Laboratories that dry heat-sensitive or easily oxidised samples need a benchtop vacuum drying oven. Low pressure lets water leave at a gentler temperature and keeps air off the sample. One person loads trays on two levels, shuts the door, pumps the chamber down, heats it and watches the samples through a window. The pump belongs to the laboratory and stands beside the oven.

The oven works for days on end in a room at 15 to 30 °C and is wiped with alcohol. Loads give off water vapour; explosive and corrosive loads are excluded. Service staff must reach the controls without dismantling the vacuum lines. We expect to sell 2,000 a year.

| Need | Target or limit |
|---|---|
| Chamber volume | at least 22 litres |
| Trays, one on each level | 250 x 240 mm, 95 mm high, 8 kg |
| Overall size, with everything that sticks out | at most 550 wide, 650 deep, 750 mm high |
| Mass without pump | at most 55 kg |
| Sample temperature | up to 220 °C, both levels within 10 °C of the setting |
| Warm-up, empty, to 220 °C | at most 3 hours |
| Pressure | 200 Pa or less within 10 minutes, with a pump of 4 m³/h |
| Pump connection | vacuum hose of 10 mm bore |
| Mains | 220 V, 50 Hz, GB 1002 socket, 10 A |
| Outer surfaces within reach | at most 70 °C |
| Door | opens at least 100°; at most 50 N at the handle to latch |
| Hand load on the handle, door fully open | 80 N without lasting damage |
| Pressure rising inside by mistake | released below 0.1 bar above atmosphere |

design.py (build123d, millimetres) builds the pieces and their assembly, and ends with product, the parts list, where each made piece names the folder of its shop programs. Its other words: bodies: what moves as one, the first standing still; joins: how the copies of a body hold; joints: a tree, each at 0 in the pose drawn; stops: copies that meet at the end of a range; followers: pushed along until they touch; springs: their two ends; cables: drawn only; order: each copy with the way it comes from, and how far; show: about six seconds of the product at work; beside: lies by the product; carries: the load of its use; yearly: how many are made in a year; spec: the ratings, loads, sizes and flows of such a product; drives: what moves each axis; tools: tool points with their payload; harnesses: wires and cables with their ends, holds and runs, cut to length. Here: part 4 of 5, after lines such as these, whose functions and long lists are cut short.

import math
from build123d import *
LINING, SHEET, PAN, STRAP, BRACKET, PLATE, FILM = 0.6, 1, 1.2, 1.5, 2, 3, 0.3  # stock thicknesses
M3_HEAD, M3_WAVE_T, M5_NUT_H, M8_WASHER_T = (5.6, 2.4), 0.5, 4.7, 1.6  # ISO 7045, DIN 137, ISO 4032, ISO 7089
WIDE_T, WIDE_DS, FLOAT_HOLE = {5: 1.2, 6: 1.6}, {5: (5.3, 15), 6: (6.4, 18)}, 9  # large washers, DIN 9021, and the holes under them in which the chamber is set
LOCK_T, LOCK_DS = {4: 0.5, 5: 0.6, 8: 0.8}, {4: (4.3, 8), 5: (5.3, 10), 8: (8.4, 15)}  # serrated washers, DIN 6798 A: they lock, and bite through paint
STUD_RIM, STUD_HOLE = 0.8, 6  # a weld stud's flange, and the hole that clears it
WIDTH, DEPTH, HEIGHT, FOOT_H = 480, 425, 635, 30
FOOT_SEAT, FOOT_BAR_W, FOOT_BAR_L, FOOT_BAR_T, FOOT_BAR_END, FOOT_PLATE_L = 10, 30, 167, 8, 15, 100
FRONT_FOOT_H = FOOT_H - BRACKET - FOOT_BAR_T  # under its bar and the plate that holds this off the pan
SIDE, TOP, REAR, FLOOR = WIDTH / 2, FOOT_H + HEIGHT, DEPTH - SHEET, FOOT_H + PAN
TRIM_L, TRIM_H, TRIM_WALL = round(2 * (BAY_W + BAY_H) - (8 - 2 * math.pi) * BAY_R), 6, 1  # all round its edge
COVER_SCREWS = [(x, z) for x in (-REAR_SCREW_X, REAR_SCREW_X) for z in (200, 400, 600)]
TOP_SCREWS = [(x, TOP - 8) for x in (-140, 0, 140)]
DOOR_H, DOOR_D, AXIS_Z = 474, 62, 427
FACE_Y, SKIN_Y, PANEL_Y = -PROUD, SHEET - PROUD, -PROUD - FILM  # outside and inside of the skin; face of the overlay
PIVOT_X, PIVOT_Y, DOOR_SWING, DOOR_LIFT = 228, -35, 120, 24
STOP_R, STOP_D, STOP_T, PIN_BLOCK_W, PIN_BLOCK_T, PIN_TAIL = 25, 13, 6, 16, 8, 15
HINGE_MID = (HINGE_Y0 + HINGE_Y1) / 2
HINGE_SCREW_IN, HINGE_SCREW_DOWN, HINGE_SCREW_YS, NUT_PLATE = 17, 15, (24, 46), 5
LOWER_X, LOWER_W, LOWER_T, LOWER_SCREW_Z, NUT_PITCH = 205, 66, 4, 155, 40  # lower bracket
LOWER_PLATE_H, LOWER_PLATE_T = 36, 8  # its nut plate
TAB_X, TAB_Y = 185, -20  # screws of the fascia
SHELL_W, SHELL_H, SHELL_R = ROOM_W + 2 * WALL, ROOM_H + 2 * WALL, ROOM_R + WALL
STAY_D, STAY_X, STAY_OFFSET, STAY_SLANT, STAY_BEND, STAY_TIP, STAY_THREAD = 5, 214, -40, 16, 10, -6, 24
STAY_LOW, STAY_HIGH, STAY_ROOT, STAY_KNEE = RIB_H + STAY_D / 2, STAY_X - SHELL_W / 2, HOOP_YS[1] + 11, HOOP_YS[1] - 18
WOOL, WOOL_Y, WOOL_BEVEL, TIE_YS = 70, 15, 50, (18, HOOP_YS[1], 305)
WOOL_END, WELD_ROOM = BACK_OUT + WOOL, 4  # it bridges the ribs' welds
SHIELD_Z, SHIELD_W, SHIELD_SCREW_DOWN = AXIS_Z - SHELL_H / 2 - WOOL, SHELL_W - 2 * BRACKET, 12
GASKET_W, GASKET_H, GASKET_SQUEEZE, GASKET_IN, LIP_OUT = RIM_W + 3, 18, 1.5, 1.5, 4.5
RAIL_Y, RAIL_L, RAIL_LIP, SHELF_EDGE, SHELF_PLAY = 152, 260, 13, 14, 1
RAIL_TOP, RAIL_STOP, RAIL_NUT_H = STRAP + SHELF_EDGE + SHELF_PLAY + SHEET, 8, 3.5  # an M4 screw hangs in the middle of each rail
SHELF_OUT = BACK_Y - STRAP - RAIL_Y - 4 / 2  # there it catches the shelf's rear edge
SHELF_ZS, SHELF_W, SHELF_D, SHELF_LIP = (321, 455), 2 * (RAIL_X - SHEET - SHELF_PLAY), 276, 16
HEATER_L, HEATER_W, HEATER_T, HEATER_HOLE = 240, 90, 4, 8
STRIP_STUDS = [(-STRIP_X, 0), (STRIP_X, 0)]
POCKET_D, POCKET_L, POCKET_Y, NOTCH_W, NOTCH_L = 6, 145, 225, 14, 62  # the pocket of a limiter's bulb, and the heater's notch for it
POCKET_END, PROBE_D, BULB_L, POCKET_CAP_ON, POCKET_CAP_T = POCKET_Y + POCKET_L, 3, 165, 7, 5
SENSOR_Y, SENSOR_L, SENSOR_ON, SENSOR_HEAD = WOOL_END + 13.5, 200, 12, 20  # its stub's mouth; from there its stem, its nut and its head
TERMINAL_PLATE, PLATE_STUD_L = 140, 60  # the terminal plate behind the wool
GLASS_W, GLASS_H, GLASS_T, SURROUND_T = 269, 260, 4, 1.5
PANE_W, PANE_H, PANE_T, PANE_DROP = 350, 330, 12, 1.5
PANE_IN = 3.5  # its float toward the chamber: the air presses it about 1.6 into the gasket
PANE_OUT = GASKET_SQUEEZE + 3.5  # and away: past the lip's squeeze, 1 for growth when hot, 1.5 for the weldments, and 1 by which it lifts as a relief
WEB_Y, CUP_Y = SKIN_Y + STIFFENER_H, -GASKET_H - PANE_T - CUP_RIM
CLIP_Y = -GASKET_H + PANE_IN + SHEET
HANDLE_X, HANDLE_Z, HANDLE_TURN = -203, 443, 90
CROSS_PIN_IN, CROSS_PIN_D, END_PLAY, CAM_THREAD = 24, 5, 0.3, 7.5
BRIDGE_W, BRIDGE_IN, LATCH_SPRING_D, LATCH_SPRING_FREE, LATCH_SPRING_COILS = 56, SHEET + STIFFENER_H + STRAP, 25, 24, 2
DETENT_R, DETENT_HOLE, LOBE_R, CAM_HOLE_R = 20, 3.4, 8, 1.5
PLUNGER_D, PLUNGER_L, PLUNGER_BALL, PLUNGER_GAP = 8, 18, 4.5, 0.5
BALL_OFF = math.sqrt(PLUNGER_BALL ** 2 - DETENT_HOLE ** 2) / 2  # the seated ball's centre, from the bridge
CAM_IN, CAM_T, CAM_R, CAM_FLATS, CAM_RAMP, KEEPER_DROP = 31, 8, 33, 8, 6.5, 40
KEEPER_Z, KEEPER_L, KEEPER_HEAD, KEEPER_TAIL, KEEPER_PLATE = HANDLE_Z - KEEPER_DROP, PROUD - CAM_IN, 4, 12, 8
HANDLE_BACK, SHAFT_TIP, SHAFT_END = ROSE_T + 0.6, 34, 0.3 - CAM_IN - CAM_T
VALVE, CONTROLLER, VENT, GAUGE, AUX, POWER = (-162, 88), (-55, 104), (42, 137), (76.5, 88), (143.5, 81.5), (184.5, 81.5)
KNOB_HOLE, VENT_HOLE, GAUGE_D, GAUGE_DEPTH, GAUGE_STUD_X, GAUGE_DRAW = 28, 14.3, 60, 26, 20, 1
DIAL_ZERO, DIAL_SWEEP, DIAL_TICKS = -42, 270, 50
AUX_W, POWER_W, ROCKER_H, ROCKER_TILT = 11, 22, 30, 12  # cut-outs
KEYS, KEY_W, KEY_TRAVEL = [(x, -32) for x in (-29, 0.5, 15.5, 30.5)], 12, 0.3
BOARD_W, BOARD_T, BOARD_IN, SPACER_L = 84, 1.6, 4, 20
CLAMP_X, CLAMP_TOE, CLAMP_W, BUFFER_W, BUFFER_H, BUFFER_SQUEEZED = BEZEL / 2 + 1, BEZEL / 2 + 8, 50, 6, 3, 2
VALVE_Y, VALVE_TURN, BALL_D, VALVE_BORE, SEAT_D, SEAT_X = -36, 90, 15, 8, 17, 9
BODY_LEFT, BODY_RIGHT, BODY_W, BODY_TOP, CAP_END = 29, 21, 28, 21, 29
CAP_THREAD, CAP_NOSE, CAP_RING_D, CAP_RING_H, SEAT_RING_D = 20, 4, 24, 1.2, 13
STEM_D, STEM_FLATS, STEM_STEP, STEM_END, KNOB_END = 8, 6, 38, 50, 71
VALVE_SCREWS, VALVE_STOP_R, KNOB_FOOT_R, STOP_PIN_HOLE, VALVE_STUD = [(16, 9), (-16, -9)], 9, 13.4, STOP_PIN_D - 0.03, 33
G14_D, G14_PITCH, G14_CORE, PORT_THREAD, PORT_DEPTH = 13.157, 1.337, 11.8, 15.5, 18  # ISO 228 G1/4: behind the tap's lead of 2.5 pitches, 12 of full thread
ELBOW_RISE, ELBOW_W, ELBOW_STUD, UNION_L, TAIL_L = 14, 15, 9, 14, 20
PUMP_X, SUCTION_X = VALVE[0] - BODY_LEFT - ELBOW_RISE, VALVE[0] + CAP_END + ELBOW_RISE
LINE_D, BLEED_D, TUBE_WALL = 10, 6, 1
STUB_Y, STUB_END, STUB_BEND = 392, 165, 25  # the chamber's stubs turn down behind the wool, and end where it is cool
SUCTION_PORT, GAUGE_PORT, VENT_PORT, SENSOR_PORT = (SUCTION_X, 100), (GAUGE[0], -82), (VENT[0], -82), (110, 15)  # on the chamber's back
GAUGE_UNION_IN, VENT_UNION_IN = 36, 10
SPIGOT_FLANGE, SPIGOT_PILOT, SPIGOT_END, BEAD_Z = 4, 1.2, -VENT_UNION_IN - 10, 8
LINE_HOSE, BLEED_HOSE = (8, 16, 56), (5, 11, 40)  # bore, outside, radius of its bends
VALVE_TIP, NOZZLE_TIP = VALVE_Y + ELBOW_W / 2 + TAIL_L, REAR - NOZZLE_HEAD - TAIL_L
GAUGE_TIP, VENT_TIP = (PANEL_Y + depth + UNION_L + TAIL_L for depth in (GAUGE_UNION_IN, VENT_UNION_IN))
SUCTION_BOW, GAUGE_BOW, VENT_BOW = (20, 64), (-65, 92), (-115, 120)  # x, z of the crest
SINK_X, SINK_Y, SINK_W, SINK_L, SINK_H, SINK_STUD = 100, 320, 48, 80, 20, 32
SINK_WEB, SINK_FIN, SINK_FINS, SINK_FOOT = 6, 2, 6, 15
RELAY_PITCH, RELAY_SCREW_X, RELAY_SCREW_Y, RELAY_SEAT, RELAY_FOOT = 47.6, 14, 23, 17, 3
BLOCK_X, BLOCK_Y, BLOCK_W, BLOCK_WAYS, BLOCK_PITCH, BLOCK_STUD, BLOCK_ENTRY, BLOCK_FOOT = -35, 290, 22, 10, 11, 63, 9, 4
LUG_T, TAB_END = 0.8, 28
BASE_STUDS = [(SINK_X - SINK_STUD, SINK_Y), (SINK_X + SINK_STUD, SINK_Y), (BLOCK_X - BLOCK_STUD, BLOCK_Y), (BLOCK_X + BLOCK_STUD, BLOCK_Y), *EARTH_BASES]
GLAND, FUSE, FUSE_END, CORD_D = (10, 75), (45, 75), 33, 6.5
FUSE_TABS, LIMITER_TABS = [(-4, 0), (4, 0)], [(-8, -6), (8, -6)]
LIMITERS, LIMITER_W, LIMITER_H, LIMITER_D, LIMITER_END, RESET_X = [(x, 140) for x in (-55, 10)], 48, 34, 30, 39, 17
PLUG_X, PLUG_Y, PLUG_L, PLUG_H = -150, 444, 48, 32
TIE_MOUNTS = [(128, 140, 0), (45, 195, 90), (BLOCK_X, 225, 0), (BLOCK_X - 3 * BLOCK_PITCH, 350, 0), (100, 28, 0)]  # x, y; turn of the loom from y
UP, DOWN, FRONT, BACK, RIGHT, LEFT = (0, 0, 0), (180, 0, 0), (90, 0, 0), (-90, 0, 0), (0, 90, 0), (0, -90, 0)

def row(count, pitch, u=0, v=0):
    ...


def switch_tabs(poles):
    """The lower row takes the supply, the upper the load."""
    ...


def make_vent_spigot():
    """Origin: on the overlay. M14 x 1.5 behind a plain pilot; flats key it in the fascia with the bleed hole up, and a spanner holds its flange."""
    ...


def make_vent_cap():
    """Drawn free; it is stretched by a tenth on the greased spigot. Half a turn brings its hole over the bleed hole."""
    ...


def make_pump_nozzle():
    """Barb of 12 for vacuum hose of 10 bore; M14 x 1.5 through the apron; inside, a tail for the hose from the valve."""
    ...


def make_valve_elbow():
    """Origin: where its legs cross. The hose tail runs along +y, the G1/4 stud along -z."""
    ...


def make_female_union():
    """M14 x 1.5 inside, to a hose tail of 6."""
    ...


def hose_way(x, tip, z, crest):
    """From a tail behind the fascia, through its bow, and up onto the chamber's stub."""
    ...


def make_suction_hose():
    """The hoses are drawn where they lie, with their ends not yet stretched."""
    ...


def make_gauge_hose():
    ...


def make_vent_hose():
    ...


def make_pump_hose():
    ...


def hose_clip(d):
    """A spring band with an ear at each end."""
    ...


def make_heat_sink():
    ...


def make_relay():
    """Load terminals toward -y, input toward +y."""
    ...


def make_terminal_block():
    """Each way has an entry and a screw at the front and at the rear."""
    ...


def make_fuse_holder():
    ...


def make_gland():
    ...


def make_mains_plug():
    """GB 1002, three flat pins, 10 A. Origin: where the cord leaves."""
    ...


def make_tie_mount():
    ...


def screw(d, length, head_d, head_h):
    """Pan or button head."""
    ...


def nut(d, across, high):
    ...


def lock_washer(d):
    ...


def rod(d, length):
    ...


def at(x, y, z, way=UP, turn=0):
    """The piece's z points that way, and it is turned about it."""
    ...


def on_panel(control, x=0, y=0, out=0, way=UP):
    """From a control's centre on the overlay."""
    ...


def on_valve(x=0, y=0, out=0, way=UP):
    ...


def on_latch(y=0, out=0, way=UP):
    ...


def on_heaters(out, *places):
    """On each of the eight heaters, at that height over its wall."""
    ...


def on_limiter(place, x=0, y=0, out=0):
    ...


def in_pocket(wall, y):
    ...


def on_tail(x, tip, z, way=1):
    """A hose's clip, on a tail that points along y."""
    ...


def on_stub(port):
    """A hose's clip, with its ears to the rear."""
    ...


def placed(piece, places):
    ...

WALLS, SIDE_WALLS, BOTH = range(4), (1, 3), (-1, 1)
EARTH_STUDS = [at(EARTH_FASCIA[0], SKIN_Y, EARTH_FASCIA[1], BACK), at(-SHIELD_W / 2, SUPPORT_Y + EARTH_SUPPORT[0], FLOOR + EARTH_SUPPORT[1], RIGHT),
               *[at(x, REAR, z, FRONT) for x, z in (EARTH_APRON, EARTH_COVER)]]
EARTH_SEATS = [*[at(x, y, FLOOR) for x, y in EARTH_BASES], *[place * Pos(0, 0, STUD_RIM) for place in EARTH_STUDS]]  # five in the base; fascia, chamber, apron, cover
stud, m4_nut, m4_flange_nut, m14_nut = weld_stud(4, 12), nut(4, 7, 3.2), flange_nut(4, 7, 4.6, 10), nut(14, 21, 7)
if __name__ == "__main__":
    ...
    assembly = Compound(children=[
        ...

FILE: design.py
        on_valve(out=STEM_END + 6 + M3_WAVE_T) * screw(3, 12, *M3_HEAD),  # Knob screw-1
        *placed(make_valve_elbow(), [at(PUMP_X, VALVE_Y, VALVE[1], LEFT), at(SUCTION_X, VALVE_Y, VALVE[1], RIGHT)]),  # Valve elbow
        on_panel(VENT) * make_vent_spigot(),  # Vent spigot-1
        on_panel(VENT) * make_vent_cap(),  # Vent cap-1
        at(VENT[0], SKIN_Y, VENT[1], BACK) * m14_nut,  # Bulkhead nut-1
        *placed(make_female_union(), [on_panel(GAUGE, out=-GAUGE_UNION_IN), on_panel(VENT, out=-VENT_UNION_IN)]),  # Female union
        Location() * make_suction_hose(),  # Suction hose-1
        Location() * make_pump_hose(),  # Pump hose-1
        Location() * make_gauge_hose(),  # Gauge hose-1
        Location() * make_vent_hose(),  # Vent hose-1
        *placed(hose_clip(LINE_HOSE[1]), [on_tail(SUCTION_X, VALVE_TIP, VALVE[1]), on_stub(SUCTION_PORT), on_tail(PUMP_X, VALVE_TIP, VALVE[1]), on_tail(PUMP_X, NOZZLE_TIP, VALVE[1], -1)]),  # Large hose clip
        *placed(hose_clip(BLEED_HOSE[1]), [on_tail(GAUGE[0], GAUGE_TIP, GAUGE[1]), on_stub(GAUGE_PORT), on_tail(VENT[0], VENT_TIP, VENT[1]), on_stub(VENT_PORT)]),  # Small hose clip
        at(PUMP_X, REAR, VALVE[1], BACK) * make_pump_nozzle(),  # Pump nozzle-1
        at(PUMP_X, DEPTH, VALVE[1], BACK) * m14_nut,  # Bulkhead nut-2

        at(SINK_X, SINK_Y, FLOOR) * make_heat_sink(),  # Heat sink-1
        at(SINK_X, SINK_Y, FLOOR + SINK_H) * make_relay(),  # Relay-1
        *placed(screw(4, 10, 8, 3.1), [at(SINK_X, SINK_Y + j * RELAY_PITCH / 2, FLOOR + SINK_H + RELAY_FOOT) for j in BOTH]),  # Relay screw
        at(BLOCK_X, BLOCK_Y, FLOOR) * make_terminal_block(),  # Terminal block-1
        *placed(rod(4, 12), [at(x, y, FOOT_H) for x, y in BASE_STUDS]),  # Base stud
        *placed(m4_nut, [at(x, y, FLOOR + PLATE) for x, y in row(2, 2 * SINK_STUD, SINK_X, SINK_Y)]),  # Base nut
        *placed(m4_nut, [at(x, y, FLOOR + BLOCK_FOOT) for x, y in row(2, 2 * BLOCK_STUD, BLOCK_X, BLOCK_Y)]),  # Base nut
        *placed(stud, EARTH_STUDS),  # Earth stud

        *placed(lock_washer(4), [place * Pos(0, 0, LUG_T) for place in EARTH_SEATS]),  # Earth washer
        *placed(m4_nut, [place * Pos(0, 0, LUG_T + LOCK_T[4]) for place in EARTH_SEATS]),  # Earth nut
        at(FUSE[0], DEPTH, FUSE[1], BACK) * make_fuse_holder(),  # Fuse holder-1
        at(FUSE[0], REAR, FUSE[1], FRONT) * nut(12, 18, 6),  # Holder nut-1
        at(GLAND[0], DEPTH, GLAND[1], BACK) * make_gland(),  # Cord gland-1
        at(GLAND[0], REAR, GLAND[1], FRONT) * nut(16, 24, 8),  # Gland nut-1
        *placed(make_tie_mount(), [at(x, y, FLOOR, UP, turn) for x, y, turn in TIE_MOUNTS]),  # Tie mount
        at(PLUG_X, PLUG_Y, PLUG_H / 2, RIGHT) * make_mains_plug(),  # Mains plug-1
    ])


# ---------------------------------------------------------------- product
def made(name, material, finish, **more):
    return name, {"folder": name.lower().replace(" ", "_"), "material": material, "finish": finish, **more}


def bought(name, what, **more):
    return name, {"bought": what, **more}


def thread(d, pitch, start, end, male=False):
    """Between two heights on z, or two points."""
    start, end = (p if isinstance(p, tuple) else (0, 0, p) for p in (start, end))
    return {"male": male, "d": d, "pitch": pitch, "from": start, "to": end}


def spot(place):
    return tuple(round(v, 2) for v in place.position)


def some(name, *numbers):
    return [f"{name}-{n}" for n in numbers]


def every(name, count):
    return some(name, *range(1, count + 1))


def of_wall(wall, name, count=1):
    """The copies on one of the chamber's walls, each of which has count of them."""
    return every(name, count * (wall + 1))[-count:]


def joined(how, copies, others):
    """Each copy to one other, or each to its own."""
    copies = [copies] if isinstance(copies, str) else copies
    return [[a, b, how] for a, b in zip(copies, [others] * len(copies) if isinstance(others, str) else others)]


def put(copies, way=None, travel=40, **more):
    step = {"put": [copies] if isinstance(copies, str) else copies, **more}
    return {**step, "from": way, "travel": travel} if way else step


def earthed(way, *numbers, out=()):
    """Washer and nut go on over the lug; out is their further way out of the cabinet."""
    return [put(some(name, *numbers), path=[tuple(20 * v for v in way), *out]) for name in ("Earth washer", "Earth nut")]


def hinge(name, on, place, axis, **more):
    return {"name": name, "type": "hinge", "on": on, "moves": name, "at": place, "axis": axis, **more}


def slide(name, on, place, axis, travel, **more):
    return {"name": name, "type": "slide", "on": on, "moves": name, "at": place, "axis": axis, "range": travel, **more}


ABOVE, BELOW, AHEAD, BEHIND, TO_RIGHT, TO_LEFT = (0, 0, 1), (0, 0, -1), (0, -1, 0), (0, 1, 0), (1, 0, 0), (-1, 0, 0)
OUTWARD = (ABOVE, TO_RIGHT, BELOW, TO_LEFT)  # from each of the chamber's walls
DC01, S235, TURNED, STAINLESS, GALVANISED = "steel DC01", "mild steel S235", "free-cutting steel 11SMnPb30", "stainless steel 304", "galvanised steel DX51D"
WHITE, TEAL, ZINC, STEEL, BLACK, GREY = "#e4e4e2 paint", "#14545e plastic", "zinc steel", "stainless steel", "black plastic", "#7b8583 plastic"
WELD_STUD = dict(what="weld stud ISO 13918 PT M4x12", material=STAINLESS, finish=STEEL, grams=1.2, threads=[thread(4, 0.7, STUD_RIM, 12, True)])
POWER_UNIT, AUX_UNIT = "rocker switch, two poles, lit, 250 V 16 A, 22 x 30", "rocker switch, one pole, 250 V 16 A, 11 x 30"
GAUGE_UNIT, KEY_UNIT = "Bourdon vacuum gauge 60, 0 to -0.1 MPa, back entry M14x1.5", "tactile switch 12 x 12 with square cap, 12 V 50 mA"
LIMITER_UNIT = "capillary cut-out thermostat, settable 100 to 400 C, 250 V 16 A, hand reset, bulb 3 x 65 on 900 of sleeved capillary"
PLUNGER_UNIT = "spring ball plunger M8 x 18, ball 4.5, stroke 1.5, 18 to 31 N, with thread lock"
KEY_JOINTS = dict(zip(("set key", "shift key", "down key", "up key"), ["Set key-1", *every("Arrow key", 3)]))
SHELF_JOINTS = {"lower shelf": "Shelf-1", "upper shelf": "Shelf-2"}
STUBS = ["Suction stub-1", *every("Bleed stub", 2), "Sensor stub-1"]
HOSES, HOSE_CLIPS = ["Suction hose-1", "Pump hose-1", "Gauge hose-1", "Vent hose-1"], every("Large hose clip", 4) + every("Small hose clip", 4)
HOSE_ENDS = [hose for hose in HOSES for _ in BOTH]
OPEN = {"handle": HANDLE_TURN, "door": DOOR_SWING}

PIECES = dict([
    *[made(name, DC01, WHITE) for name in ("Base pan", "Base stiffener", "Front stiffener", "Front frame", "Right side", "Left side", "Top panel", "Rear header", "Rear cover", "Rear apron",
                                           "Bottom hatch", "Foot plate", "Fascia bracket", "Door pan", "Door liner", "Door stiffener", "Latch bridge", "Fascia")],
    made("Hinge doubler", S235, WHITE, threads=[*[thread(5, 0.8, (-HINGE_SCREW_IN, y, -SHEET), (-HINGE_SCREW_IN, y, -SHEET - NUT_PLATE)) for y in HINGE_SCREW_YS],
                                                thread(5, 0.8, (-SHEET, HINGE_MID, -HINGE_SCREW_DOWN), (-SHEET - NUT_PLATE, HINGE_MID, -HINGE_SCREW_DOWN))]),
    made("Hinge nut plate", S235, WHITE, threads=[thread(5, 0.8, (x, y, 0), (x, y, LOWER_PLATE_T)) for x, y in row(2, NUT_PITCH)]),
    made("Crossbar", S235, WHITE),
    made("Foot bar", S235, WHITE, threads=[thread(6, 1, 0, FOOT_BAR_T)]),
    made("Keeper nut plate", S235, WHITE, threads=[thread(8, 1.25, 0, KEEPER_PLATE)]),
    made("Stay plate", S235, WHITE),
    bought("Edge trim", f"clip-on edge trim for sheet of 1 to 1.5, {TRIM_L} off the roll", material="PVC", finish=BLACK, grams=6, flexible=True),
    bought("Fascia nut", "CLINCH M4"),
    made("Rating label", "PET", "#8f8f8f plastic"),
    made("Overlay", "PET", "#13626a plastic"),
    *[bought(name, "TAPPING 4.2x9.5") for name in ("Cover screw", "Apron screw", "Hatch screw", "Baffle screw")],
    bought("Foot", "conical rubber foot 32 x 30 with steel washer, for M6", material="rubber", finish="black rubber", grams=22),
    bought("Front foot", f"conical rubber foot 32 x {FRONT_FOOT_H} with steel washer, for M6", material="rubber", finish="black rubber", grams=16),
    bought("Foot nut", "CLINCH M6"),
    bought("Foot screw", "ISO7045 M6x16"),

    made("Upper hinge", S235, ZINC),
    made("Upper pin", S235, ZINC),
    made("Hinge cover", "ABS", "#ececea plastic"),
    made("Lower hinge", S235, WHITE, threads=[thread(4, 0.7, (TAB_X - LOWER_X, TAB_Y, 0), (TAB_X - LOWER_X, TAB_Y, -LOWER_T))]),
    made("Pin block", S235, WHITE, threads=[thread(8, 1.25, (0, y, PIN_BLOCK_T), (0, y, 0)) for y in (0, -STOP_R)]),
    made("Lower pin", TURNED, ZINC, threads=[thread(8, 1.25, -3, -PIN_TAIL, True)]),
    made("Hinge socket", S235, WHITE),
    made("Hinge bush", "phosphor bronze", "bronze"),
    made("Friction bush", "rubber PU", "black rubber"),
    made("Stop plate", S235, WHITE),
    bought("Hinge screw", "ISO7380 M5x12"),
    bought("Stop screw", "ISO4762 M8x16", finish=ZINC),
    bought("Stop washer", "ISO7089 M8"),
    *[bought(name, f"serrated lock washer DIN 6798 A {LOCK_DS[d][0]}", material="spring steel", finish=ZINC, grams=grams)
      for name, d, grams in (("Hatch washer", 4, 0.15), ("Earth washer", 4, 0.15), ("Hinge washer", 5, 0.25), ("Cam lock washer", 5, 0.25), ("Pin washer", 8, 0.7))],

    made("Window surround", "silicone", "black rubber"),
    made("Window clamp", GALVANISED, ZINC),
    made("Door baffle", "aluminium 5052-H32", "aluminium"),
    made("Pane post", STAINLESS, STEEL, threads=[thread(5, 0.8, CLIP_Y - WEB_Y, CLIP_Y - WEB_Y + 10, True)]),
    made("Pane spring", "spring steel", "spring steel"),
    made("Pane bush", "PPS-GF40", BLACK),  # keeps its shape under the spring, against the hot pane
    made("Pane clip", STAINLESS, STEEL),
    made("Clip pad", "silicone", "black rubber"),
    bought("Outer pane", f"toughened grey glass {GLASS_W} x {GLASS_H} x {GLASS_T}, hard low-emissivity coat on its inner face", material="glass", finish="#0c1210 clear", grams=700),
    bought("Sealing pane", f"toughened glass {PANE_W} x {PANE_H} x {PANE_T}, edges ground", material="glass", finish="clear", grams=3400),
    bought("Clip nut", "all-metal lock nut ISO 7042 M5, A2", material=STAINLESS, finish=STEEL, grams=1.3, threads=[thread(5, 0.8, 0, 5.1)]),

    made("Handle", "PA6-GF30", TEAL),
    made("Handle base", "PA6-GF30", TEAL),
    made("Latch sleeve", S235, WHITE),
    made("Latch shaft", TURNED, ZINC, threads=[thread(5, 0.8, SHAFT_END, SHAFT_END + CAM_THREAD)]),
    made("Latch spring", "spring steel", "spring steel"),
    made("Latch cam", "steel C45", ZINC, threads=[thread(PLUNGER_D, 1.25, (0, DETENT_R, 0), (0, DETENT_R, -CAM_T))]),
    made("Keeper", "steel C45", ZINC, threads=[thread(8, 1.25, 9, -KEEPER_TAIL, True)]),
    bought("Handle nut", "CLINCH M4"),
    bought("Thrust washer", "nylon thrust washer 12 x 24 x 1.5", material="PA6", finish="white plastic", grams=0.6),
    bought("Cross pin", "slotted spring pin ISO 8752 5 x 20", material="spring steel", finish="spring steel", grams=2),
    bought("Detent plunger", PLUNGER_UNIT, material="steel", finish="blackened steel", grams=4, threads=[thread(PLUNGER_D, 1.25, -1, -PLUNGER_L, True)]),
    bought("Detent ball", PLUNGER_UNIT, material="steel", finish="chrome", grams=0.4),
    *[bought(name, f"large washer DIN 9021, {WIDE_DS[d][0]} x {WIDE_DS[d][1]} x {WIDE_T[d]}", material=material, finish=finish, grams=grams)
      for name, d, material, finish, grams in (("Cam washer", 5, "steel", ZINC, 1.5), ("Stay washer", 5, STAINLESS, STEEL, 1.5), ("Support washer", 6, "steel", ZINC, 2.8))],
    bought("Cam screw", "ISO7045 M5x8"),
    bought("Keeper nut", "ISO4035 M8"),

    *[made(name, STAINLESS, STEEL) for name in ("Chamber half", "Chamber rim", "Chamber back", "Long rib", "Side rib", "Back rib", "Suction stub", "Bleed stub", "Sensor stub",
                                                "Probe pocket", "Shelf rail", "Rail spacer", "Chamber support")],
    made("Chamber stay", STAINLESS, STEEL, threads=[thread(STAY_D, 0.8, (0, STAY_TIP + STAY_THREAD, STAY_HIGH), (0, STAY_TIP, STAY_HIGH), True)]),
    made("Shelf", "aluminium 5052-H32", "aluminium"),
    bought("Rail nut", "weld nut DIN 929 M4, A2", material=STAINLESS, finish=STEEL, grams=1.6, threads=[thread(4, 0.7, 0, RAIL_NUT_H)]),
    bought("Shelf stop", "ISO4762 M4x12", material=STAINLESS, finish=STEEL),
    made("Door gasket", "silicone", "#4a4f4d rubber"),
    made("Support pad", "G10 laminate", "#a9a067 plastic"),
    made("Heat shield", GALVANISED, ZINC),
    bought("Support nut", "weld nut DIN 929 M6, A2", material=STAINLESS, finish=STEEL, grams=3, threads=[thread(6, 1, 0, 5)]),
    bought("Support screw", "ISO7045 M6x16"),
    bought("Stay nut", "all-metal flange lock nut DIN 6927 M5, A2", material=STAINLESS, finish=STEEL, grams=1.8, threads=[thread(5, 0.8, 0, 5)]),
    bought("Dome nut", "DIN1587 M5", material=STAINLESS, finish=STEEL),
    bought("Sensor", f"mineral-insulated Pt100 probe, three wires, {PROBE_D} x {SENSOR_L}, 500 C, with a welded compression fitting for tube {BLEED_D}", material=STAINLESS, finish=STEEL, grams=35),
    bought("Limiter", LIMITER_UNIT, material="steel", finish=ZINC, grams=60, threads=[thread(10, 1, 0, 8, True)]),
    bought("Limiter bulb", f"bulb of the capillary cut-out thermostat, {PROBE_D} x 65, 450 C at most", material=STAINLESS, finish=STEEL, grams=6),
    bought("Limiter nut", "ISO4035 M10x1"),
    bought("Pocket cap", f"pierced silicone end cap for a tube of {POCKET_D}, 250 C", material="silicone", finish="black rubber", grams=0.9),
    *[bought(name, f"foil-faced rock wool blanket {WOOL}, 100 kg/m3, 650 C: {w:.0f} x {h:.0f} off the roll, its edges closed with foil tape",
             material="mineral wool", finish="aluminium", grams=round(w * h * WOOL / 1e4, -1))
      for name, w, h in (("Roof wool", SHELL_W, WOOL_END - WOOL_Y), ("Floor wool", SHIELD_W, WOOL_END - WOOL_Y), ("Side wool", SHELL_H + 2 * WOOL, WOOL_END - WOOL_Y), ("Back wool", SHELL_W, SHELL_H))],
    bought("Lacing wire", "stainless lacing wire 1 mm", material=STAINLESS, finish=STEEL, grams=11, flexible=True),
    *[bought(name, **WELD_STUD) for name in ("Window stud", "Strip stud", "Valve stud", "Earth stud")],
    bought("Base stud", "STUD M4x12"),
    *[bought(name, "ISO4032 M4") for name in ("Shield nut", "Base nut", "Earth nut")],
    *[bought(name, "serrated flange nut DIN 6923 M4, flange 10", material="steel", finish=ZINC, grams=1.3, threads=[thread(4, 0.7, 0, 4.6)]) for name in ("Window nut", "Valve nut")],
    *[bought(name, "ISO7045 M4x8") for name in ("Handle screw", "Shield screw", "Fascia screw", "Valve screw")],

    bought("Heater", f"mica plate heater in a stainless sheath, {HEATER_L} x {HEATER_W} x {HEATER_T}, 220 V 62.5 W, 450 C, with glass-braided nickel leads", material=STAINLESS, finish=STEEL, grams=300),
    made("Heater strip", STAINLESS, STEEL),
    bought("Strip nut", "ISO4032 M4", material=STAINLESS, finish=STEEL),
    made("Terminal plate", GALVANISED, ZINC),
    bought("Plate stud", f"weld stud ISO 13918 M5x{PLATE_STUD_L}", material=STAINLESS, finish=STEEL, grams=8, threads=[thread(5, 0.8, STUD_RIM, PLATE_STUD_L, True)]),
    bought("Plate nut", "ISO4032 M5", material=STAINLESS, finish=STEEL),
    bought("Porcelain connector", "porcelain screw terminal block with fixing hole, 2 ways, 6 mm2, 450 V 30 A, 350 C", material="porcelain", finish="white ceramic", grams=22),
    bought("Connector screw", "TAPPING 2.9x13"),

    bought("Power switch", POWER_UNIT, material="PA6", finish="#12302b plastic", grams=12),
    bought("Power rocker", POWER_UNIT, material="PC", finish="#1fa866 plastic", grams=3),
    bought("Auxiliary switch", AUX_UNIT, material="PA6", finish="#12302b plastic", grams=6),
    bought("Auxiliary rocker", AUX_UNIT, material="PC", finish="#1fa866 plastic", grams=1.5),
    bought("Gauge case", GAUGE_UNIT, material="steel", finish="chrome", grams=110,
           threads=[thread(14, 1.5, 2 - GAUGE_UNION_IN, -GAUGE_UNION_IN - 10, True),
                    *[thread(4, 0.7, (x, y, -GAUGE_DEPTH), (x, y, -GAUGE_DEPTH - 9), True) for x, y in row(2, 2 * GAUGE_STUD_X)]]),
    bought("Gauge dial", GAUGE_UNIT, material="aluminium", finish="#e6eaf4 paint", grams=5),
    bought("Gauge needle", GAUGE_UNIT, material="aluminium", finish="black paint", grams=0.3),
    bought("Gauge glass", GAUGE_UNIT, material="glass", finish="clear", grams=11),
    made("Gauge clamp", GALVANISED, ZINC),
    bought("Gauge nut", "ISO10511 M4"),

    made("Controller housing", "ABS V0", GREY),
    made("Controller lid", "ABS V0", GREY),
    made("Controller clamp", GALVANISED, ZINC),
    bought("Clamp buffer", f"self-adhesive EPDM foam tape {BUFFER_W} x {BUFFER_H}, {CLAMP_W} off the roll", material="foam", finish="black rubber", grams=0.3),
    made("Display board", "FR4", "green"),
    made("Control board", "FR4", "green"),
    bought("Board insert", "INSERT M3x4"),
    bought("Light pipe", "press-in light pipe 3 x 5.5", material="PC", finish="#39423f plastic", grams=0.05),
    bought("Upper display", "LED display, four digits of 14.2, 50 x 19", material="PC", finish="#262e2b plastic", grams=8),
    bought("Lower display", "LED display, four digits of 10.2, 40 x 16", material="PC", finish="#262e2b plastic", grams=5),
    bought("Key switch", KEY_UNIT, material="PA6", finish=BLACK, grams=0.8),
    bought("Set key", KEY_UNIT, material="ABS", finish="#2b86d6 plastic", grams=0.5),
    bought("Arrow key", KEY_UNIT, material="ABS", finish="#d65a6e plastic", grams=0.5),
    bought("Board spacer", "hexagon spacer M3 x 20, male and female", material="brass", finish="brass", grams=4,
           threads=[thread(3, 0.5, 0, -6, True), thread(3, 0.5, SPACER_L, SPACER_L - 8)]),
    bought("Lid screw", "ISO7045 M3x10"),

    made("Valve body", "brass C360", "brass", threads=[thread(G14_D, G14_PITCH, (-BODY_LEFT, 0, 0), (PORT_THREAD - BODY_LEFT, 0, 0)),
                                                       thread(CAP_THREAD, 1, (BODY_RIGHT, 0, 0), (SEAT_X + CAP_NOSE - 1.5, 0, 0)),
                                                       *[thread(4, 0.7, (x, y, BODY_TOP), (x, y, BODY_TOP - 8)) for x, y in VALVE_SCREWS]]),
    made("Valve cap", "brass C360", "brass", threads=[thread(CAP_THREAD, 1, BODY_RIGHT - 1, SEAT_X + CAP_NOSE, True), thread(G14_D, G14_PITCH, CAP_END, CAP_END - PORT_THREAD)]),
    made("Valve seat", "PTFE", "white plastic"),
    made("Valve ball", "brass C360", "chrome"),
    made("Valve stem", "stainless steel 303", STEEL, threads=[thread(3, 0.5, STEM_END, STEM_END - 8)]),
    made("Valve bracket", GALVANISED, ZINC),
    made("Valve knob", "bakelite", BLACK),
    made("Vent spigot", "brass C360", "brass", threads=[thread(14, 1.5, -SPIGOT_PILOT, SPIGOT_END, True)]),
    made("Vent cap", "rubber NBR", "black rubber"),
    made("Pump nozzle", "brass C360", "brass", threads=[thread(14, 1.5, 0, 12, True)]),
    *[bought(name, f"silicone vacuum hose {bore} x {d}, 200 C, {length} off the roll", material="silicone", finish="#b5523c rubber", grams=round(0.0009 * (d * d - bore * bore) * length), flexible=True)
      for name, (bore, d, _), length in (("Suction hose", LINE_HOSE, 680), ("Pump hose", LINE_HOSE, 625), ("Gauge hose", BLEED_HOSE, 675), ("Vent hose", BLEED_HOSE, 700))],
    *[bought(name, f"spring band hose clip for a hose of {d}", material="spring steel", finish=ZINC, grams=grams) for name, d, grams in (("Large hose clip", LINE_HOSE[1], 3.5), ("Small hose clip", BLEED_HOSE[1], 2.5))],
    bought("Cap O ring", "ORING 20x1.5", material="rubber FKM"),
    bought("Seat O ring", "ORING 13x1.5", material="rubber FKM"),
    bought("Stem O ring", "ORING 5.5x1.5", material="rubber FKM"),
    bought("Valve stop pin", "ISO2338 5x16"),
    bought("Knob washer", "DIN137 M3"),
    bought("Knob screw", "ISO7045 M3x12"),
    bought("Bulkhead nut", "ISO4035 M14x1.5"),
    bought("Valve elbow", "positionable stud elbow, hose tail 10 to G1/4, with lock nut and O-ring", material="brass", finish="brass", grams=38,
           threads=[thread(G14_D, G14_PITCH, -ELBOW_RISE, -ELBOW_RISE - ELBOW_STUD, True)]),
    bought("Female union", "gauge union, hose tail 6 to M14x1.5, with sealing ring", material="brass", finish="brass", grams=26, threads=[thread(14, 1.5, 0, -10)]),

    made("Heat sink", "aluminium 6063-T6", "aluminium", threads=[thread(4, 0.7, (0, j * RELAY_PITCH / 2, SINK_H), (0, j * RELAY_PITCH / 2, SINK_H - SINK_WEB)) for j in BOTH]),
    bought("Relay", "solid-state relay 240 V 10 A, input 3 to 32 V", material="PBT-GF30 V0", finish=BLACK, grams=95),
    bought("Terminal block", "screw terminal block, 10 ways, 4 mm2, 400 V 15 A, with bridges over ways 3 and 4, 6 and 7, 9 and 10", material="PA6 V0", finish=BLACK, grams=60),
    bought("Relay screw", "ISO7045 M4x10"),
    bought("Fuse holder", "panel fuse holder 5 x 20 with fuse T4 A 250 V", material="bakelite", finish=BLACK, grams=8, threads=[thread(12, 1, 0, -10, True)]),
    bought("Holder nut", "ISO4035 M12x1"),
    bought("Cord gland", "GLAND M16"),
    bought("Gland nut", "ISO4035 M16x1.5"),
    bought("Mains plug", "moulded mains plug GB 1002, three pins, 250 V 10 A", material="PVC", finish=BLACK, grams=35),
    bought("Tie mount", "self-adhesive cable tie mount 20 x 20", material="PA6", finish="white plastic", grams=1),
])

BODIES = {
    "cabinet": [],
    "door": ["Door pan-1", "Door liner-1", "Stop plate-1", "Hinge socket-1", "Window surround-1", "Outer pane-1", "Handle base-1", "Handle screw-1", "Handle nut-1",
             "Latch sleeve-1", "Latch bridge-1", "Latch spring-1", "Thrust washer-1", "Hinge bush-1", "Friction bush-1", "Door baffle-1",
             *every("Door stiffener", 2), *every("Window stud", 8), *every("Window nut", 8),
             *[c for name in ("Window clamp", "Baffle screw", "Pane post", "Pane spring", "Clip pad", "Pane clip", "Clip nut") for c in every(name, 4)]],
    "pane": ["Sealing pane-1", *every("Pane bush", 4)],
    "handle": ["Handle-1", "Latch shaft-1", "Cross pin-1", "Latch cam-1", "Cam washer-1", "Cam lock washer-1", "Cam screw-1", "Detent plunger-1"],
    "detent": ["Detent ball-1"],
    "valve": ["Valve stem-1", "Valve ball-1", "Stem O ring-1", "Valve knob-1", "Knob washer-1", "Knob screw-1"],
    "vent": ["Vent cap-1"],
    "needle": ["Gauge needle-1"],
    "power": ["Power rocker-1"],
    "auxiliary": ["Auxiliary rocker-1"],
    **{name: [copy] for name, copy in (SHELF_JOINTS | KEY_JOINTS).items()},
}

JOINS = [
    # Cabinet: spot welds in the laps, stitches round the thick plates; studs by capacitor discharge
    *joined("weld", ["Base stiffener-1", "Front stiffener-1", "Front frame-1", "Right side-1", "Left side-1", *every("Foot plate", 2)], "Base pan-1"),
    *joined("weld", ["Right side-1", "Left side-1", "Top panel-1", "Hinge nut plate-1", "Keeper nut plate-1", "Stay plate-1", *every("Fascia bracket", 3)], "Front frame-1"),
    *joined("weld", ["Front frame-1", "Hinge nut plate-1"], "Crossbar-1"),
    *joined("weld", every("Foot bar", 2), every("Foot plate", 2)),
    *joined("clamp", "Edge trim-1", "Front frame-1"),
    *joined("weld", ["Right side-1", "Left side-1"], "Top panel-1"),
    *joined("weld", ["Right side-1", "Left side-1", "Top panel-1"], "Rear header-1"),
    *joined("weld", ["Hinge doubler-1", *some("Earth stud", 3, 4)], ["Right side-1", "Rear apron-1", "Rear cover-1"]),
    *joined("press", every("Foot nut", 2) + every("Base stud", len(BASE_STUDS)), "Base pan-1"),  # clinched, as are the fascia's and the handle's nuts
    *joined("press", every("Fascia nut", 3), every("Fascia bracket", 3)),
    *joined("glue", every("Tie mount", len(TIE_MOUNTS)), "Base pan-1"),
    *joined("glue", "Rating label-1", "Right side-1"),
    *joined("weld", ["Upper pin-1", "Pin block-1"], ["Upper hinge-1", "Lower hinge-1"]),
    *joined("snap", "Hinge cover-1", "Upper hinge-1"),
    # Door: TIG stitches and spot welds
    *joined("weld", ["Door liner-1", "Stop plate-1", "Hinge socket-1", "Latch sleeve-1", "Latch bridge-1", *every("Door stiffener", 2), *every("Window stud", 8)], "Door pan-1"),
    *joined("weld", ["Latch bridge-1", *every("Pane post", 4)], some("Door stiffener", 1, 1, 1, 2, 2)),
    *joined("press", ["Hinge bush-1", "Friction bush-1"], ["Stop plate-1", "Hinge socket-1"]),
    *joined("press", every("Clip pad", 4), every("Pane post", 4)),
    *joined("press", "Handle nut-1", "Door pan-1"),
    *joined("overmould", "Handle-1", "Latch shaft-1"),
    *joined("press", "Cross pin-1", "Latch shaft-1"),
    # Chamber: continuous TIG seams where it seals, stitches elsewhere
    *joined("weld", ["Chamber half-2", "Chamber rim-1", "Chamber back-1", *some("Rail spacer", 1, 2), *some("Long rib", 3, 4), *every("Side rib", 4)], "Chamber half-1"),
    *joined("weld", ["Chamber rim-1", "Chamber back-1", *some("Rail spacer", 3, 4), *some("Long rib", 1, 2), *every("Side rib", 4)], "Chamber half-2"),
    *joined("weld", every("Shelf rail", 4), every("Rail spacer", 4)),
    *joined("weld", every("Rail nut", 4), every("Shelf rail", 4)),
    *joined("weld", every("Side rib", 4) * 2, some("Long rib", 1, 2, 1, 2, 3, 4, 3, 4)),
    *joined("weld", [*STUBS, *every("Back rib", 2)], "Chamber back-1"),
    *joined("weld", every("Probe pocket", 2), "Chamber half-1"),
    *joined("press", every("Pocket cap", 2) * 2, every("Probe pocket", 2) + every("Limiter bulb", 2)),
    *joined("crimp", "Sensor-1", "Sensor stub-1"),  # its nut swages a ferrule on the stub, and can be undone
    *joined("weld", every("Strip stud", 16), [f"Chamber half-{1 + (place.position.Z > AXIS_Z)}" for place in on_heaters(0, *STRIP_STUDS)]),
    *joined("weld", some("Chamber support", 1, 1, 2, 2), some("Long rib", 3, 4, 3, 4)),
    *joined("weld", every("Chamber stay", 2), some("Side rib", 2, 4)),
    *joined("weld", [*every("Support nut", 4), "Earth stud-2"], some("Chamber support", 1, 1, 2, 2, 1)),
    *joined("glue", every("Support pad", 2), every("Chamber support", 2)),  # with silicone: they are the skids on which the chamber slides in
    *joined("press", "Chamber rim-1", "Door gasket-1"),
    *[[wire, slab, "tie"] for wire in every("Lacing wire", 3) for slab in every("Side wool", 2)],
    *joined("weld", every("Plate stud", 4), some("Back rib", 1, 1, 2, 2)),
    # Fascia and controller
    *joined("weld", ["Earth stud-1", *every("Valve stud", 2)], "Fascia-1"),
    *joined("glue", "Overlay-1", "Fascia-1"),
    *joined("snap", ["Power switch-1", "Auxiliary switch-1"], "Fascia-1"),
    *joined("press", every("Board insert", 4) + every("Light pipe", 4), "Controller housing-1"),  # the knurled inserts are melted in; the pipes have crush ribs
    *joined("glue", every("Clamp buffer", 2), every("Controller clamp", 2)),
    *joined("solder", ["Upper display-1", "Lower display-1", *every("Key switch", 4)], "Display board-1"),
    # Valve and lines: the hoses are stretched over tails and stubs, and clipped
    *joined("press", "Valve stop pin-1", "Valve body-1"),
    *joined("press", ["Valve elbow-2", "Suction stub-1", "Valve elbow-1", "Pump nozzle-1", "Female union-1", "Bleed stub-1", "Female union-2", "Bleed stub-2"], HOSE_ENDS),
    *joined("clamp", HOSE_CLIPS, HOSE_ENDS),
]

JOINTS = [
    hinge("door", "cabinet", (PIVOT_X, PIVOT_Y, AXIS_Z), ABOVE, range=(0, DOOR_SWING), after={"handle": HANDLE_TURN}, holds_by=["Friction bush-1", "Upper pin-1"]),
    hinge("handle", "door", (HANDLE_X, FACE_Y, HANDLE_Z), AHEAD, range=(0, HANDLE_TURN), holds_by=["Detent ball-1", "Latch bridge-1"]),
    slide("detent", "handle", spot(on_latch(DETENT_R, -BRIDGE_IN - BALL_OFF)), BEHIND, (0, 1)),
    slide("pane", "door", (0, -GASKET_H, AXIS_Z), BEHIND, (-PANE_OUT, PANE_IN), after=OPEN),
    *[slide(name, "cabinet", (0, RAIL_Y, z), AHEAD, (0, SHELF_OUT), after=OPEN) for name, z in zip(SHELF_JOINTS, SHELF_ZS)],
    hinge("valve", "cabinet", (VALVE[0], VALVE_Y, VALVE[1]), BEHIND, range=(0, VALVE_TURN), holds_by=["Stem O ring-1", "Valve body-1"]),  # and by the seats
    hinge("vent", "cabinet", (VENT[0], PANEL_Y, VENT[1]), AHEAD, holds_by=["Vent cap-1", "Vent spigot-1"]),
    hinge("needle", "cabinet", (GAUGE[0], PANEL_Y, GAUGE[1]), AHEAD, range=(0, DIAL_SWEEP), holds_by="load"),
    hinge("power", "cabinet", (POWER[0], PANEL_Y + 1, POWER[1]), TO_LEFT, range=(0, 2 * ROCKER_TILT), holds_by=["Power rocker-1", "Power switch-1"]),
    hinge("auxiliary", "cabinet", (AUX[0], PANEL_Y + 1, AUX[1]), TO_RIGHT, range=(0, 2 * ROCKER_TILT), holds_by=["Auxiliary rocker-1", "Auxiliary switch-1"]),
    *[slide(name, "cabinet", (CONTROLLER[0] + x, PANEL_Y, CONTROLLER[1] + z), BEHIND, (0, KEY_TRAVEL)) for name, (x, z) in zip(KEY_JOINTS, KEYS)],
]


def heater_steps(wall):
    """On a side wall heaters and strips are let down behind the stay."""
    out = OUTWARD[wall]

    def onto_studs(copies, lift):
        if wall not in SIDE_WALLS:
            return put(copies, out, 270)
        return put(copies, path=[tuple(lift * v for v in out), (0, 0, SHELL_H)])

    return [onto_studs(of_wall(wall, "Heater", 2), 12.5), onto_studs(of_wall(wall, "Heater strip", 4), 8.5), put(of_wall(wall, "Strip nut", 4), out, 270)]


ORDER = [
    *[{"group": f"rail {k}", "steps": [put(f"Shelf rail-{k}"), put(f"Rail spacer-{k}", way), put(f"Rail nut-{k}", ABOVE)]} for k, way in enumerate((TO_LEFT, TO_RIGHT) * 2, 1)],
    {"group": "chamber", "steps": [
        put("Chamber half-1"), put("@rail 1", ABOVE, 140), put("@rail 2", ABOVE, 140), put("Chamber half-2", ABOVE), put("@rail 3", AHEAD, 310), put("@rail 4", AHEAD, 310),
        put("Chamber rim-1", AHEAD), put("Chamber back-1", BEHIND), put(STUBS, BEHIND),  # the long seams are ground flush for the heaters
        put(every("Back rib", 2), BEHIND), put(every("Plate stud", 4), BEHIND), put("Probe pocket-1", TO_LEFT), put("Probe pocket-2", BELOW),
        put(some("Side rib", 1, 2), TO_RIGHT), put(some("Side rib", 3, 4), TO_LEFT), put(some("Long rib", 1, 2), ABOVE), put(some("Long rib", 3, 4), BELOW),
        *[put(of_wall(wall, "Strip stud", 4), OUTWARD[wall]) for wall in WALLS],
        put(every("Chamber support", 2), BELOW), put(some("Support nut", 1, 2), TO_LEFT), put(some("Support nut", 3, 4), TO_RIGHT), put("Earth stud-2", BEHIND),
        put("Chamber stay-1", TO_RIGHT), put("Chamber stay-2", TO_LEFT),  # the weldment is now passivated and leak-tested
        put(every("Support pad", 2), BELOW), put(every("Stay nut", 2), AHEAD),  # a gauge sets the nuts from the rim's face
        *[step for wall in WALLS for step in heater_steps(wall)],
        put("Back wool-1", in_place="opened"), put(some("Plate nut", 1, 2, 3, 4), BEHIND), put("Terminal plate-1", BEHIND), put(some("Plate nut", 5, 6, 7, 8), BEHIND),
        put(every("Porcelain connector", 4), BEHIND), put(every("Connector screw", 4), BEHIND),
        put("Floor wool-1", path=[(0, 0, -40), (0, -400, 0)]), put("Heat shield-1", AHEAD, 250),
        put(some("Shield screw", 1, 2), TO_RIGHT), put(some("Shield screw", 3, 4), TO_LEFT), put(some("Shield nut", 1, 2), TO_LEFT), put(some("Shield nut", 3, 4), TO_RIGHT),
        put("Roof wool-1", ABOVE), put("Side wool-1", TO_RIGHT), put("Side wool-2", TO_LEFT), put(every("Lacing wire", 3), in_place="tied")]},
    {"group": "valve", "steps": [
        put("Valve body-1"), put("Valve stop pin-1", AHEAD), put("Seat O ring-1", TO_RIGHT), put("Valve seat-1", TO_RIGHT), put("Valve ball-1", TO_RIGHT),
        put("Valve seat-2", TO_RIGHT), put(["Seat O ring-2", "Cap O ring-1"], TO_RIGHT), put("Valve cap-1", TO_RIGHT),
        {"group": "stem", "steps": [put("Valve stem-1"), put("Stem O ring-1", BEHIND)]}, put("@stem", AHEAD),
        put("Valve elbow-1", TO_LEFT), put("Valve elbow-2", TO_RIGHT), put("Valve bracket-1", AHEAD), put(every("Valve screw", 2), AHEAD)]},
    {"group": "display", "steps": [
        put("Display board-1"), put(["Upper display-1", "Lower display-1"], AHEAD),
        *[put([switch, cap], AHEAD) for switch, cap in zip(every("Key switch", 4), KEY_JOINTS.values())]]},
    {"group": "controller", "steps": [
        put("Controller housing-1"), put(every("Board insert", 4), BEHIND, 60), put(every("Light pipe", 4), AHEAD), put("@display", BEHIND, 60),
        put(some("Board spacer", 1, 2, 3, 4), BEHIND, 60), put("Control board-1", BEHIND), put(some("Board spacer", 5, 6, 7, 8), BEHIND)]},
    {"group": "fascia", "steps": [
        put("Fascia-1"), put(["Earth stud-1", *every("Valve stud", 2)], BEHIND, 90), put("Overlay-1", AHEAD), *earthed(BEHIND, 6, out=[(0, 70, 0)]),
        put("@valve", BEHIND, 100), put(every("Valve nut", 2), BEHIND, 90), put("Valve knob-1", AHEAD), put("Knob washer-1", AHEAD), put("Knob screw-1", AHEAD),
        *[{"group": f"clamp {k}", "steps": [put(f"Controller clamp-{k}"), put(f"Clamp buffer-{k}", AHEAD)]} for k in (1, 2)],
        put("@controller", AHEAD, 90), put("Controller lid-1", BEHIND), put("@clamp 1", BEHIND, 90), put("@clamp 2", BEHIND, 90), put(every("Lid screw", 4), BEHIND),
        put("Vent spigot-1", AHEAD, 60), put("Bulkhead nut-1", BEHIND, 90), put("Female union-2", BEHIND, 80), put("Vent cap-1", AHEAD),
        put(["Gauge case-1", "Gauge dial-1", "Gauge needle-1", "Gauge glass-1"], AHEAD, 90), put("Gauge clamp-1", BEHIND, 90), put(every("Gauge nut", 2), BEHIND, 60),
        put("Female union-1", BEHIND, 80), put(["Power switch-1", "Power rocker-1"], AHEAD, 70), put(["Auxiliary switch-1", "Auxiliary rocker-1"], AHEAD, 70)]},
    {"group": "lever", "steps": [put("Latch shaft-1"), put("Handle-1", AHEAD)]},
    {"group": "door", "steps": [
        put("Door pan-1"), put(["Latch sleeve-1", "Handle nut-1", "Hinge socket-1", *every("Window stud", 8)], BEHIND, 80), put("Stop plate-1", BELOW),
        put(every("Door stiffener", 2), BEHIND, 80), put(["Latch bridge-1", *every("Pane post", 4)], BEHIND, 60), put("Door liner-1", BEHIND),
        put("Hinge bush-1", BELOW), put("Friction bush-1", ABOVE),
        {"group": "window", "steps": [put("Outer pane-1"), put("Window surround-1", AHEAD)]}, put("@window", BEHIND, 80),
        put(every("Window clamp", 4), BEHIND, 80), put(every("Window nut", 8), BEHIND, 80),
        {"group": "cam", "steps": [put("Latch cam-1"), put(["Detent plunger-1", "Detent ball-1"], BEHIND)]},
        put("Handle base-1", AHEAD), put(["Handle screw-1", "Thrust washer-1"], AHEAD), put("@lever", AHEAD, 60),
        put("Cross pin-1", path=[(80, 0, 0), (0, 60, 0)]), put("Latch spring-1", BEHIND, 60), put("@cam", path=[(0, 15, 0), (80, 0, 0), (0, 40, 0)]),
        put("Cam washer-1", BEHIND), put("Cam lock washer-1", BEHIND), put("Cam screw-1", BEHIND),
        put("Door baffle-1", BEHIND, 60), put(every("Baffle screw", 4), BEHIND, 60),
        put(every("Pane spring", 4), BEHIND, 60), put(every("Pane bush", 4), BEHIND), put("Sealing pane-1", BEHIND),
        put(every("Clip pad", 4), BEHIND), put(every("Pane clip", 4), BEHIND), put(every("Clip nut", 4), BEHIND)]},
    {"group": "upper hinge", "steps": [put("Upper hinge-1"), put("Upper pin-1", BELOW)]},
    {"group": "lower hinge", "steps": [put("Lower hinge-1"), put("Pin block-1", BELOW)]},
    *[{"group": f"bracket {k}", "steps": [put(f"Fascia bracket-{k}"), put(f"Fascia nut-{k}", way)]} for k, way in enumerate((ABOVE, ABOVE, BELOW), 1)],

    put("Base pan-1"), put(every("Base stud", len(BASE_STUDS)), BELOW), put(every("Foot nut", 2), ABOVE), put(["Base stiffener-1", "Front stiffener-1"], BELOW),
    put(every("Foot plate", 2), BELOW), put(every("Foot bar", 2), BELOW),
    put("Front frame-1", ABOVE), put(["Hinge nut plate-1", "Keeper nut plate-1", "Stay plate-1"], BEHIND), *[put(f"@bracket {k}", AHEAD) for k in (1, 2, 3)], put("Crossbar-1", BEHIND),
    put("Right side-1", ABOVE, 650), put("Hinge doubler-1", path=[(-30, 0, -30), (-100, 0, 0)]), put("Rear header-1", TO_LEFT, 480), put("Left side-1", ABOVE, 650),
    put("Top panel-1", ABOVE), put(every("Foot", 2) + every("Front foot", 2), BELOW), put(every("Foot screw", 4), BELOW),
    put(["Heat sink-1", "Terminal block-1", *every("Tie mount", len(TIE_MOUNTS))], ABOVE), put(every("Base nut", 4), ABOVE),
    put("Relay-1", ABOVE), put(every("Relay screw", 2), ABOVE), put("Edge trim-1", in_place="threaded"),
    put("@lower hinge", AHEAD), put(some("Hinge washer", 4, 5), AHEAD, 80), put(some("Hinge screw", 4, 5), AHEAD, 80),
    {"group": "keeper", "steps": [put("Keeper-1"), put("Keeper nut-1", BEHIND)]}, put("@keeper", AHEAD),
    put("@fascia", AHEAD, 100), *earthed(ABOVE, 2),
    put(["Stop washer-1", "Pin washer-1"], ABOVE), put(["Pin washer-2", "Lower pin-1"], ABOVE), put("Stop screw-1", ABOVE),
    put("@chamber", BEHIND, 450), put(every("Stay washer", 2), AHEAD, 60), put(every("Dome nut", 2), AHEAD, 60),
    put(every("Support washer", 4), BELOW), put(every("Support screw", 4), BELOW), *earthed(ABOVE, 3), *earthed(TO_RIGHT, 7),
    put(HOSES, in_place="threaded"), put(HOSE_CLIPS, in_place="threaded"), put("Sensor-1", BEHIND, 260), *earthed(ABOVE, 4, 5),  # from the open back, and with the fascia drawn forward
    put(some("Fascia screw", 1, 2), BELOW), put(some("Fascia screw", 3, 4), ABOVE),
    put("Door gasket-1", AHEAD), put(every("Shelf", 2), AHEAD, 380), put(every("Shelf stop", 4), path=[(0, 0, 20), (0, -400, 0)]),
    put("@door", path=[(0, 0, DOOR_LIFT), (0, -120, 0)]), put("@upper hinge", ABOVE), put(some("Hinge washer", 1, 2), ABOVE), put("Hinge washer-3", TO_RIGHT),

    put(some("Hinge screw", 1, 2), ABOVE), put("Hinge screw-3", TO_RIGHT), put("Hinge cover-1", ABOVE),
    {"group": "apron", "steps": [
        put("Rear apron-1"), put("Earth stud-3", AHEAD), put(["Fuse holder-1", "Cord gland-1"], BEHIND), put(["Holder nut-1", "Gland nut-1", *every("Limiter", 2)], AHEAD),
        put(every("Limiter nut", 2), BEHIND)]},
    put("Pump nozzle-1", BEHIND), put("@apron", BEHIND, 80), put(["Bulkhead nut-2", "Mains plug-1", *every("Apron screw", 4)], BEHIND), *earthed(ABOVE, 1), *earthed(AHEAD, 8, out=[(0, 0, 100), (0, 60, 0)]),
    put(every("Pocket cap", 2), BEHIND, 70), put(every("Limiter bulb", 2), BEHIND, 210),
    {"group": "cover", "steps": [put("Rear cover-1"), put("Earth stud-4", AHEAD), *earthed(AHEAD, 9)]},  # its lug goes on first, with the cover held off the cabinet
    put("@cover", BEHIND), put(every("Cover screw", len(COVER_SCREWS + TOP_SCREWS)), BEHIND),
    put("Bottom hatch-1", BELOW), put(every("Hatch washer", 4), BELOW), put(every("Hatch screw", 4), BELOW), put("Rating label-1", TO_RIGHT),
]


# ---------------------------------------------------------------- wiring
def terminals(copy, by, out, pins, **more):
    """Single ends; pins are places by name, or in a list from 1."""
    pins = {str(name): spot(place) for name, place in (pins.items() if isinstance(pins, dict) else enumerate(pins, 1))}
    return {"on": copy, "by": by, "at": tuple(sum(v) / len(pins) for v in zip(*pins.values())), "out": out, "pins": pins, **more}


def block_ways(out, *ways):
    """Counted from the right: 1 fused live, 2 neutral, 3 and 4 switched live, 5 after the limiter, 6 and 7 after the relay, 8 after the auxiliary rocker, 9 and 10 switched neutral."""
    entries = row(BLOCK_WAYS, -BLOCK_PITCH, BLOCK_X, BLOCK_Y + out[1] * BLOCK_W / 2)
    return terminals("Terminal block-1", "ferrule", out, {way: Pos(*entries[way - 1], FLOOR + BLOCK_ENTRY) for way in ways})


def relay_screws(out):
    return terminals("Relay-1", "fork M4", out, [Pos(x, y, FLOOR + SINK_H + RELAY_SEAT) for x, y in row(2, 2 * RELAY_SCREW_X, SINK_X, SINK_Y + out[1] * RELAY_SCREW_Y)], row=ABOVE)


def rocker_tabs(copy, control, poles):
    return terminals(copy, "spade 6.3", BEHIND, [on_panel(control, x, y, -TAB_END) for x, y in switch_tabs(poles)])


def fuse_tab(k):
    return terminals("Fuse holder-1", "spade 4.8", AHEAD, [Pos(FUSE[0] + FUSE_TABS[k][0], DEPTH - FUSE_END, FUSE[1])], row=ABOVE)


def earth_lug(k, out):
    copy = (some("Base stud", 5, 6, 7, 8, 9) + every("Earth stud", 4))[k]
    return {"on": copy, "by": "ring M4", "at": spot(EARTH_SEATS[k]), "out": out, "row": tuple(round(v) for v in EARTH_SEATS[k].z_axis.direction)}


def on_mount(k, bundle):
    """A tie round a bundle of that diameter."""
    x, y, turn = TIE_MOUNTS[k - 1]
    return {"tie": f"Tie mount-{k}", "at": (x, y, FLOOR + 6.2 + bundle / 2), "along": TO_RIGHT if turn else BEHIND}


def stub_tie(copy, x, z):
    """An ETFE tie round a stub behind the wool, or round its hose."""
    return {"tie": copy, "at": (x, STUB_Y, z), "along": BELOW}


def hose_tie(leg):
    """A tie round the vent hose and the cable on top of it, in the middle of one of its legs."""
    start, end = map(Vector, hose_way(VENT[0], VENT_TIP, VENT[1], VENT_BOW)[leg - 1:leg + 1])
    return {"tie": "Vent hose-1", "at": spot(Pos((start + end) / 2) * Pos(0, 0, ON_HOSE)), "along": spot(Pos((end - start).normalized()))}


def limiter_tabs(k):
    return terminals(f"Limiter-{k}", "spade 6.3", AHEAD, [on_limiter(LIMITERS[k - 1], x, y, -LIMITER_END) for x, y in LIMITER_TABS], row=ABOVE)


def capillary(wall, limiter):
    """In glass sleeving, from the bulb down behind the stubs."""
    x, y, z = spot(in_pocket(wall, POCKET_Y + BULB_L))
    return {"d": PROBE_D, "finish": "white plastic",
            "through": [["cabinet", (x, y, z), BEHIND], ["cabinet", (x, REAR - 12, z - 40), BELOW], ["cabinet", spot(on_limiter(limiter, 0, LIMITER_H / 2, -12)), BELOW]]}


def sleeved(*via):
    """In glass sleeving."""
    return {"via": list(via), "cover": "white sleeve"}
